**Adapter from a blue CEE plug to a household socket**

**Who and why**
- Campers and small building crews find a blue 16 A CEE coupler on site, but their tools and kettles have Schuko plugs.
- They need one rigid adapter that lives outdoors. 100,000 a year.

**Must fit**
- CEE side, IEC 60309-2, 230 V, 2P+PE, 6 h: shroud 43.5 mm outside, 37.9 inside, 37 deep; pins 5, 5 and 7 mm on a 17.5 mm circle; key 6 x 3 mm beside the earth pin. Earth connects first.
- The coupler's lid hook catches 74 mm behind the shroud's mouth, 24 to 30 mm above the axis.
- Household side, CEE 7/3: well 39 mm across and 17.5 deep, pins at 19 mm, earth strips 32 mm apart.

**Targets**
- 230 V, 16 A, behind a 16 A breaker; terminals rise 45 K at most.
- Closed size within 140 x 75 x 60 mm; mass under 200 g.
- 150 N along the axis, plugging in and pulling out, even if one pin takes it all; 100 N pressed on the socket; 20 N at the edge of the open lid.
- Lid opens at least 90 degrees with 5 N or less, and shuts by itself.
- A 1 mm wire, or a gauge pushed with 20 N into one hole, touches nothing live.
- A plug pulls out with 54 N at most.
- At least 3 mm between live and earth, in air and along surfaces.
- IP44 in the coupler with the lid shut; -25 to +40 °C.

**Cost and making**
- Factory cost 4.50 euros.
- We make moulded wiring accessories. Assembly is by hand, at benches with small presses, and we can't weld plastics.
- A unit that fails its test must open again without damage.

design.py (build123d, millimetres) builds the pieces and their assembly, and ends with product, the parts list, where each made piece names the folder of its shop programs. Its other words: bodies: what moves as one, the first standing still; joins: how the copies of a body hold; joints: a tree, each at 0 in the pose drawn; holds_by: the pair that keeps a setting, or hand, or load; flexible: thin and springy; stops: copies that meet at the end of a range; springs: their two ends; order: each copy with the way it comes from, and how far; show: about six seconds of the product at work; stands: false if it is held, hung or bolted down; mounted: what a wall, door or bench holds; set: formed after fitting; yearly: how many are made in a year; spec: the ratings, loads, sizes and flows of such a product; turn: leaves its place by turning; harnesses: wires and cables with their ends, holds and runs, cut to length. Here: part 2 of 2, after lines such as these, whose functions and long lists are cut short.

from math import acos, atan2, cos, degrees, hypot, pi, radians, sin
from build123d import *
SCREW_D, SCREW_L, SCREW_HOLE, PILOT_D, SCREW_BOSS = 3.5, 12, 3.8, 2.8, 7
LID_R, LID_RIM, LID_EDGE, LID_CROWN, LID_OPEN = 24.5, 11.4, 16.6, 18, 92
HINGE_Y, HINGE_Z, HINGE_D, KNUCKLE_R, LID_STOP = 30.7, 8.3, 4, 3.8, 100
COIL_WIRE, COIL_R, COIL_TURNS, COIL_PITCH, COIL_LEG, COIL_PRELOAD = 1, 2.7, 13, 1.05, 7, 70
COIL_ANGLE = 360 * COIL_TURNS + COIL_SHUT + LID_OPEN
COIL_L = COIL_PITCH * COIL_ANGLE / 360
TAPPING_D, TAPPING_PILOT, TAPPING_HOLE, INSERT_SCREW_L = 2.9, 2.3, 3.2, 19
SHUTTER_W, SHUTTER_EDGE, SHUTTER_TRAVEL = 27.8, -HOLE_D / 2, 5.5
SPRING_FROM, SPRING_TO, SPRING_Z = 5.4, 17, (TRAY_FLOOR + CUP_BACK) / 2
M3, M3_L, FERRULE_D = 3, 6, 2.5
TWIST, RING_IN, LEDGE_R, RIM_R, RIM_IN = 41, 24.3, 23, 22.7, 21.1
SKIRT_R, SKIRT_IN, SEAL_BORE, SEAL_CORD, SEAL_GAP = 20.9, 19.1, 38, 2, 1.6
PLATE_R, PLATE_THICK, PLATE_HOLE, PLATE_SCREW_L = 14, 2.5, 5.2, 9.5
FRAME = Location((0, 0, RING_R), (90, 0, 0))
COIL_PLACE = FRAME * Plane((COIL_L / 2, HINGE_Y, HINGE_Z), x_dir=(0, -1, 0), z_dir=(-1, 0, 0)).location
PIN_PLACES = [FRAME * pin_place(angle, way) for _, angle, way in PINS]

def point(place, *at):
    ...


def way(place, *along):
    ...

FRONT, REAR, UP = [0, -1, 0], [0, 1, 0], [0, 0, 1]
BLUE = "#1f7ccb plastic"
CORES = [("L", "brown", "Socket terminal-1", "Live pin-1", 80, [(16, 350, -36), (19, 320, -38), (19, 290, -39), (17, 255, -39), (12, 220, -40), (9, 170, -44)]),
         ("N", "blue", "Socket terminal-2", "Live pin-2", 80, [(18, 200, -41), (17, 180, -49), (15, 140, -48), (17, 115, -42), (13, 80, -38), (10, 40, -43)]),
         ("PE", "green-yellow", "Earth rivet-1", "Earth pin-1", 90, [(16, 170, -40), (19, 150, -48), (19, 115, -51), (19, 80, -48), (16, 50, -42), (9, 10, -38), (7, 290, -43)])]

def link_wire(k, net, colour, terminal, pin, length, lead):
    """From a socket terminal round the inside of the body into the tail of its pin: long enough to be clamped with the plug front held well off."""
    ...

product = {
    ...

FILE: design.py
    "pieces": {
        "Socket housing": {"folder": "socket_housing", "material": "PA6 V0", "finish": BLUE},
        "Collar": {"folder": "collar", "material": "TPE", "finish": "black rubber"},
        "Lid": {"folder": "lid", "material": "PA6 V0", "finish": BLUE},
        "Hinge pin": {"folder": "hinge_pin", "material": "stainless steel 304", "finish": "stainless steel"},
        "Lid spring": {"folder": "lid_spring", "material": "stainless spring steel 301", "finish": "stainless steel", "flexible": True},
        "Earth bow": {"folder": "earth_bow", "material": "phosphor bronze", "finish": "nickel", "flexible": True},
        "Earth rivet": {"folder": "earth_rivet", "material": "brass C260", "finish": "brass", "set": True},
        "Contact carrier": {"folder": "carrier", "material": "PA6-GF30 V0", "finish": "black plastic"},
        "Rear cover": {"folder": "rear_cover", "material": "PA6-GF30 V0", "finish": "black plastic"},
        "Shutter": {"folder": "shutter", "material": "PBT-GF30 V0", "finish": "#16305e plastic"},
        "Shutter spring": {"folder": "shutter_spring", "material": "stainless steel 304", "finish": "stainless steel"},  # hard-drawn spring wire
        "Socket contact": {"folder": "contact", "material": "phosphor bronze", "finish": "nickel", "flexible": True},  # CuSn6, spring temper R560
        "Socket terminal": {"folder": "terminal", "material": "brass C260", "finish": "brass", "set": True},
        "Gasket": {"folder": "gasket", "material": "foam", "finish": "black rubber"},  # closed-cell EPDM
        "Body": {"folder": "body", "material": "PA6 V0", "finish": "#8c9396 plastic"},
        "Plug front": {"folder": "plug_front", "material": "PA6 V0", "finish": "#36459c plastic"},
        "Live pin": {"folder": "live_pin", "material": "brass C360", "finish": "brass"},
        "Earth pin": {"folder": "earth_pin", "material": "brass C360", "finish": "brass"},
        "Pin cover": {"folder": "pin_cover", "material": "PA6-GF30 V0", "finish": "black plastic"},
        "Cover screw": {"bought": f"TAPPING {TAPPING_D}x{PLATE_SCREW_L}", "finish": "zinc steel"},
        "Insert screw": {"bought": f"TAPPING {TAPPING_D}x{INSERT_SCREW_L}", "finish": "zinc steel"},
        "Joint seal": {"bought": f"ORING {SEAL_BORE}x{SEAL_CORD}", "material": "rubber EPDM"},  # the soft grade, 50 Shore A
        "Terminal screw": {"bought": f"ISO7045 M3x{M3_L}", "finish": "zinc steel"},
        "Flange screw": {"bought": f"countersunk thread-forming screw {SCREW_D} x {SCREW_L}, cross recess, stainless A2", "material": "stainless steel 304", "finish": "stainless steel", "grams": 0.8,
                         "threads": [{"male": True, "d": SCREW_D, "pitch": -1.3, "from": [0, 0, -1.5], "to": [0, 0, -SCREW_L]}]},
    },
    "bodies": {"adapter": ["Body-1"], "lid": ["Lid-1"], "shutter": ["Shutter-1"]},
    "joins": [["Collar-1", "Socket housing-1", "overmould"], ["Hinge pin-1", "Socket housing-1", "press"],
              ["Plug front-1", "Body-1", "snap"],  # three lugs of a twist lock carry the load, the catches only keep it from turning back
              ["Earth rivet-1", "Earth bow-1", "stake"], ["Earth rivet-1", "Contact carrier-1", "press"],  # pressed in until its shoulder is level with the groove
              ["Socket terminal-1", "Socket contact-1", "stake"], ["Socket terminal-2", "Socket contact-2", "stake"],
              ["Live pin-1", "Plug front-1", "press"], ["Live pin-2", "Plug front-1", "press"], ["Earth pin-1", "Plug front-1", "press"]],
    "joints": [{"name": "lid", "type": "hinge", "on": "adapter", "moves": "lid", "at": point(FRAME, 0, HINGE_Y, HINGE_Z), "axis": [-1, 0, 0], "range": [-LID_OPEN, LID_STOP - LID_OPEN], "holds_by": "posed"},
               {"name": "shutter", "type": "slide", "on": "adapter", "moves": "shutter", "at": point(FRAME, 0, 0, SPRING_Z), "axis": UP, "range": [0, SHUTTER_TRAVEL]}],  # a plug's two pins drive it; under a single pin it rocks 3 degrees and catches
    "stops": [{"joint": "lid", "at": -LID_OPEN, "between": ["Lid-1", "Collar-1"]},
              {"joint": "lid", "at": LID_STOP - LID_OPEN, "between": ["Lid-1", "Socket housing-1"]},
              {"joint": "shutter", "at": 0, "between": ["Shutter-1", "Contact carrier-1"]}, {"joint": "shutter", "at": SHUTTER_TRAVEL, "between": ["Shutter-1", "Contact carrier-1"]}],
    "springs": [{"copy": "Lid spring-1", "from": ["adapter", point(COIL_PLACE, COIL_R, -COIL_LEG, 0)], "to": ["lid", point(COIL_PLACE * Rot(0, 0, COIL_ANGLE), COIL_R, COIL_LEG, COIL_L)]},
                {"copy": "Shutter spring-1", "from": ["adapter", point(FRAME, 0, SPRING_TO, SPRING_Z)], "to": ["shutter", point(FRAME, 0, SPRING_FROM, SPRING_Z)]}],
    "harnesses": [link_wire(k, *core) for k, core in enumerate(CORES)],
    "order": [
        *[{"group": f"pole {k}", "steps": [{"put": [f"Socket contact-{k}"]}, {"put": [f"Socket terminal-{k}"], "from": REAR, "travel": 5}]} for k in (1, 2)],
        {"group": "tray", "steps": [{"put": ["Contact carrier-1"]}, {"put": ["Shutter-1"], "from": FRONT, "travel": 10}, {"put": ["Shutter spring-1"], "from": FRONT, "travel": 10}]},
        {"group": "plug", "steps": [{"put": ["Plug front-1"]}, {"put": ["Live pin-1", "Live pin-2", "Earth pin-1"], "from": FRONT, "travel": 60}, {"put": ["Joint seal-1"], "from": FRONT, "travel": 20},
                                    {"put": ["Pin cover-1"], "from": FRONT, "travel": 10}, {"put": ["Cover screw-1"], "from": FRONT, "travel": 15},
                                    *[{"put": [f"Terminal screw-{k}"], "from": way(place, 1, 0, 0), "travel": 25} for k, place in enumerate(PIN_PLACES, 4)]]},
        {"put": ["Socket housing-1"]},
        {"put": ["Collar-1"], "from": FRONT, "travel": 20},  # it is moulded in place
        {"put": ["@tray"], "from": REAR, "travel": 10},  # the housing closes the tray before the two are turned face down
        {"put": ["@pole 1"], "from": REAR, "travel": 15},
        {"put": ["@pole 2"], "from": REAR, "travel": 15},
        {"put": ["Rear cover-1"], "from": REAR, "travel": 15},
        {"put": ["Insert screw-1", "Insert screw-2"], "from": REAR, "travel": 30},
        {"put": ["Earth bow-1"], "from": FRONT, "travel": 30},
        {"put": ["Earth rivet-1"], "from": REAR, "travel": 35},
        {"put": ["Terminal screw-1", "Terminal screw-2", "Terminal screw-3"], "from": REAR, "travel": 10},  # all six are only started, and tightened once their wire is in
        {"put": ["Lid spring-1"], "from": FRONT, "travel": 20},
        {"put": ["Lid-1"], "from": UP, "travel": 20},
        {"put": ["Hinge pin-1"], "from": [1, 0, 0], "travel": 30},
        {"put": ["Gasket-1"], "from": REAR, "travel": 45},
        {"put": ["Body-1"], "from": REAR, "travel": 45},
        {"put": ["@plug"], "turn": {"at": point(FRAME, 0, 0, 0), "axis": FRONT, "angle": -TWIST}, "from": REAR, "travel": 20},
        {"put": [f"Flange screw-{k}" for k in range(1, 5)], "from": FRONT, "travel": 30},
    ],
    "show": [{"move": {"lid": -LID_OPEN}, "seconds": 1.2}, {"move": {"lid": LID_STOP - LID_OPEN}, "seconds": 1.8}, {"move": {"shutter": SHUTTER_TRAVEL}, "seconds": 1.2},
             {"move": {"shutter": 0}, "seconds": 0.8}, {"move": {"lid": 0}, "seconds": 1}],
    "stands": False,
    "mounted": ["Plug front-1"],  # it sits in a CEE coupler, whose lid hooks behind the lug
    # It has no fuse: the supply's 16 A breaker protects it
    "spec": {"volts": 230, "amps": 16, "hz": 50, "watts": 3680, "ip": 44, "grams": 130, "mates": [["Plug front-1", "CEE 16 3 plug"], ["Socket housing-1", "CEE 7/3 socket"]],
             "loads": [{"joint": "lid", "newtons": 20}, {"on": "Body-1", "newtons": 150, "way": FRONT}, {"on": "Socket housing-1", "newtons": 100, "way": REAR},
                       {"on": "Live pin-1", "newtons": 150, "way": FRONT}]},
}
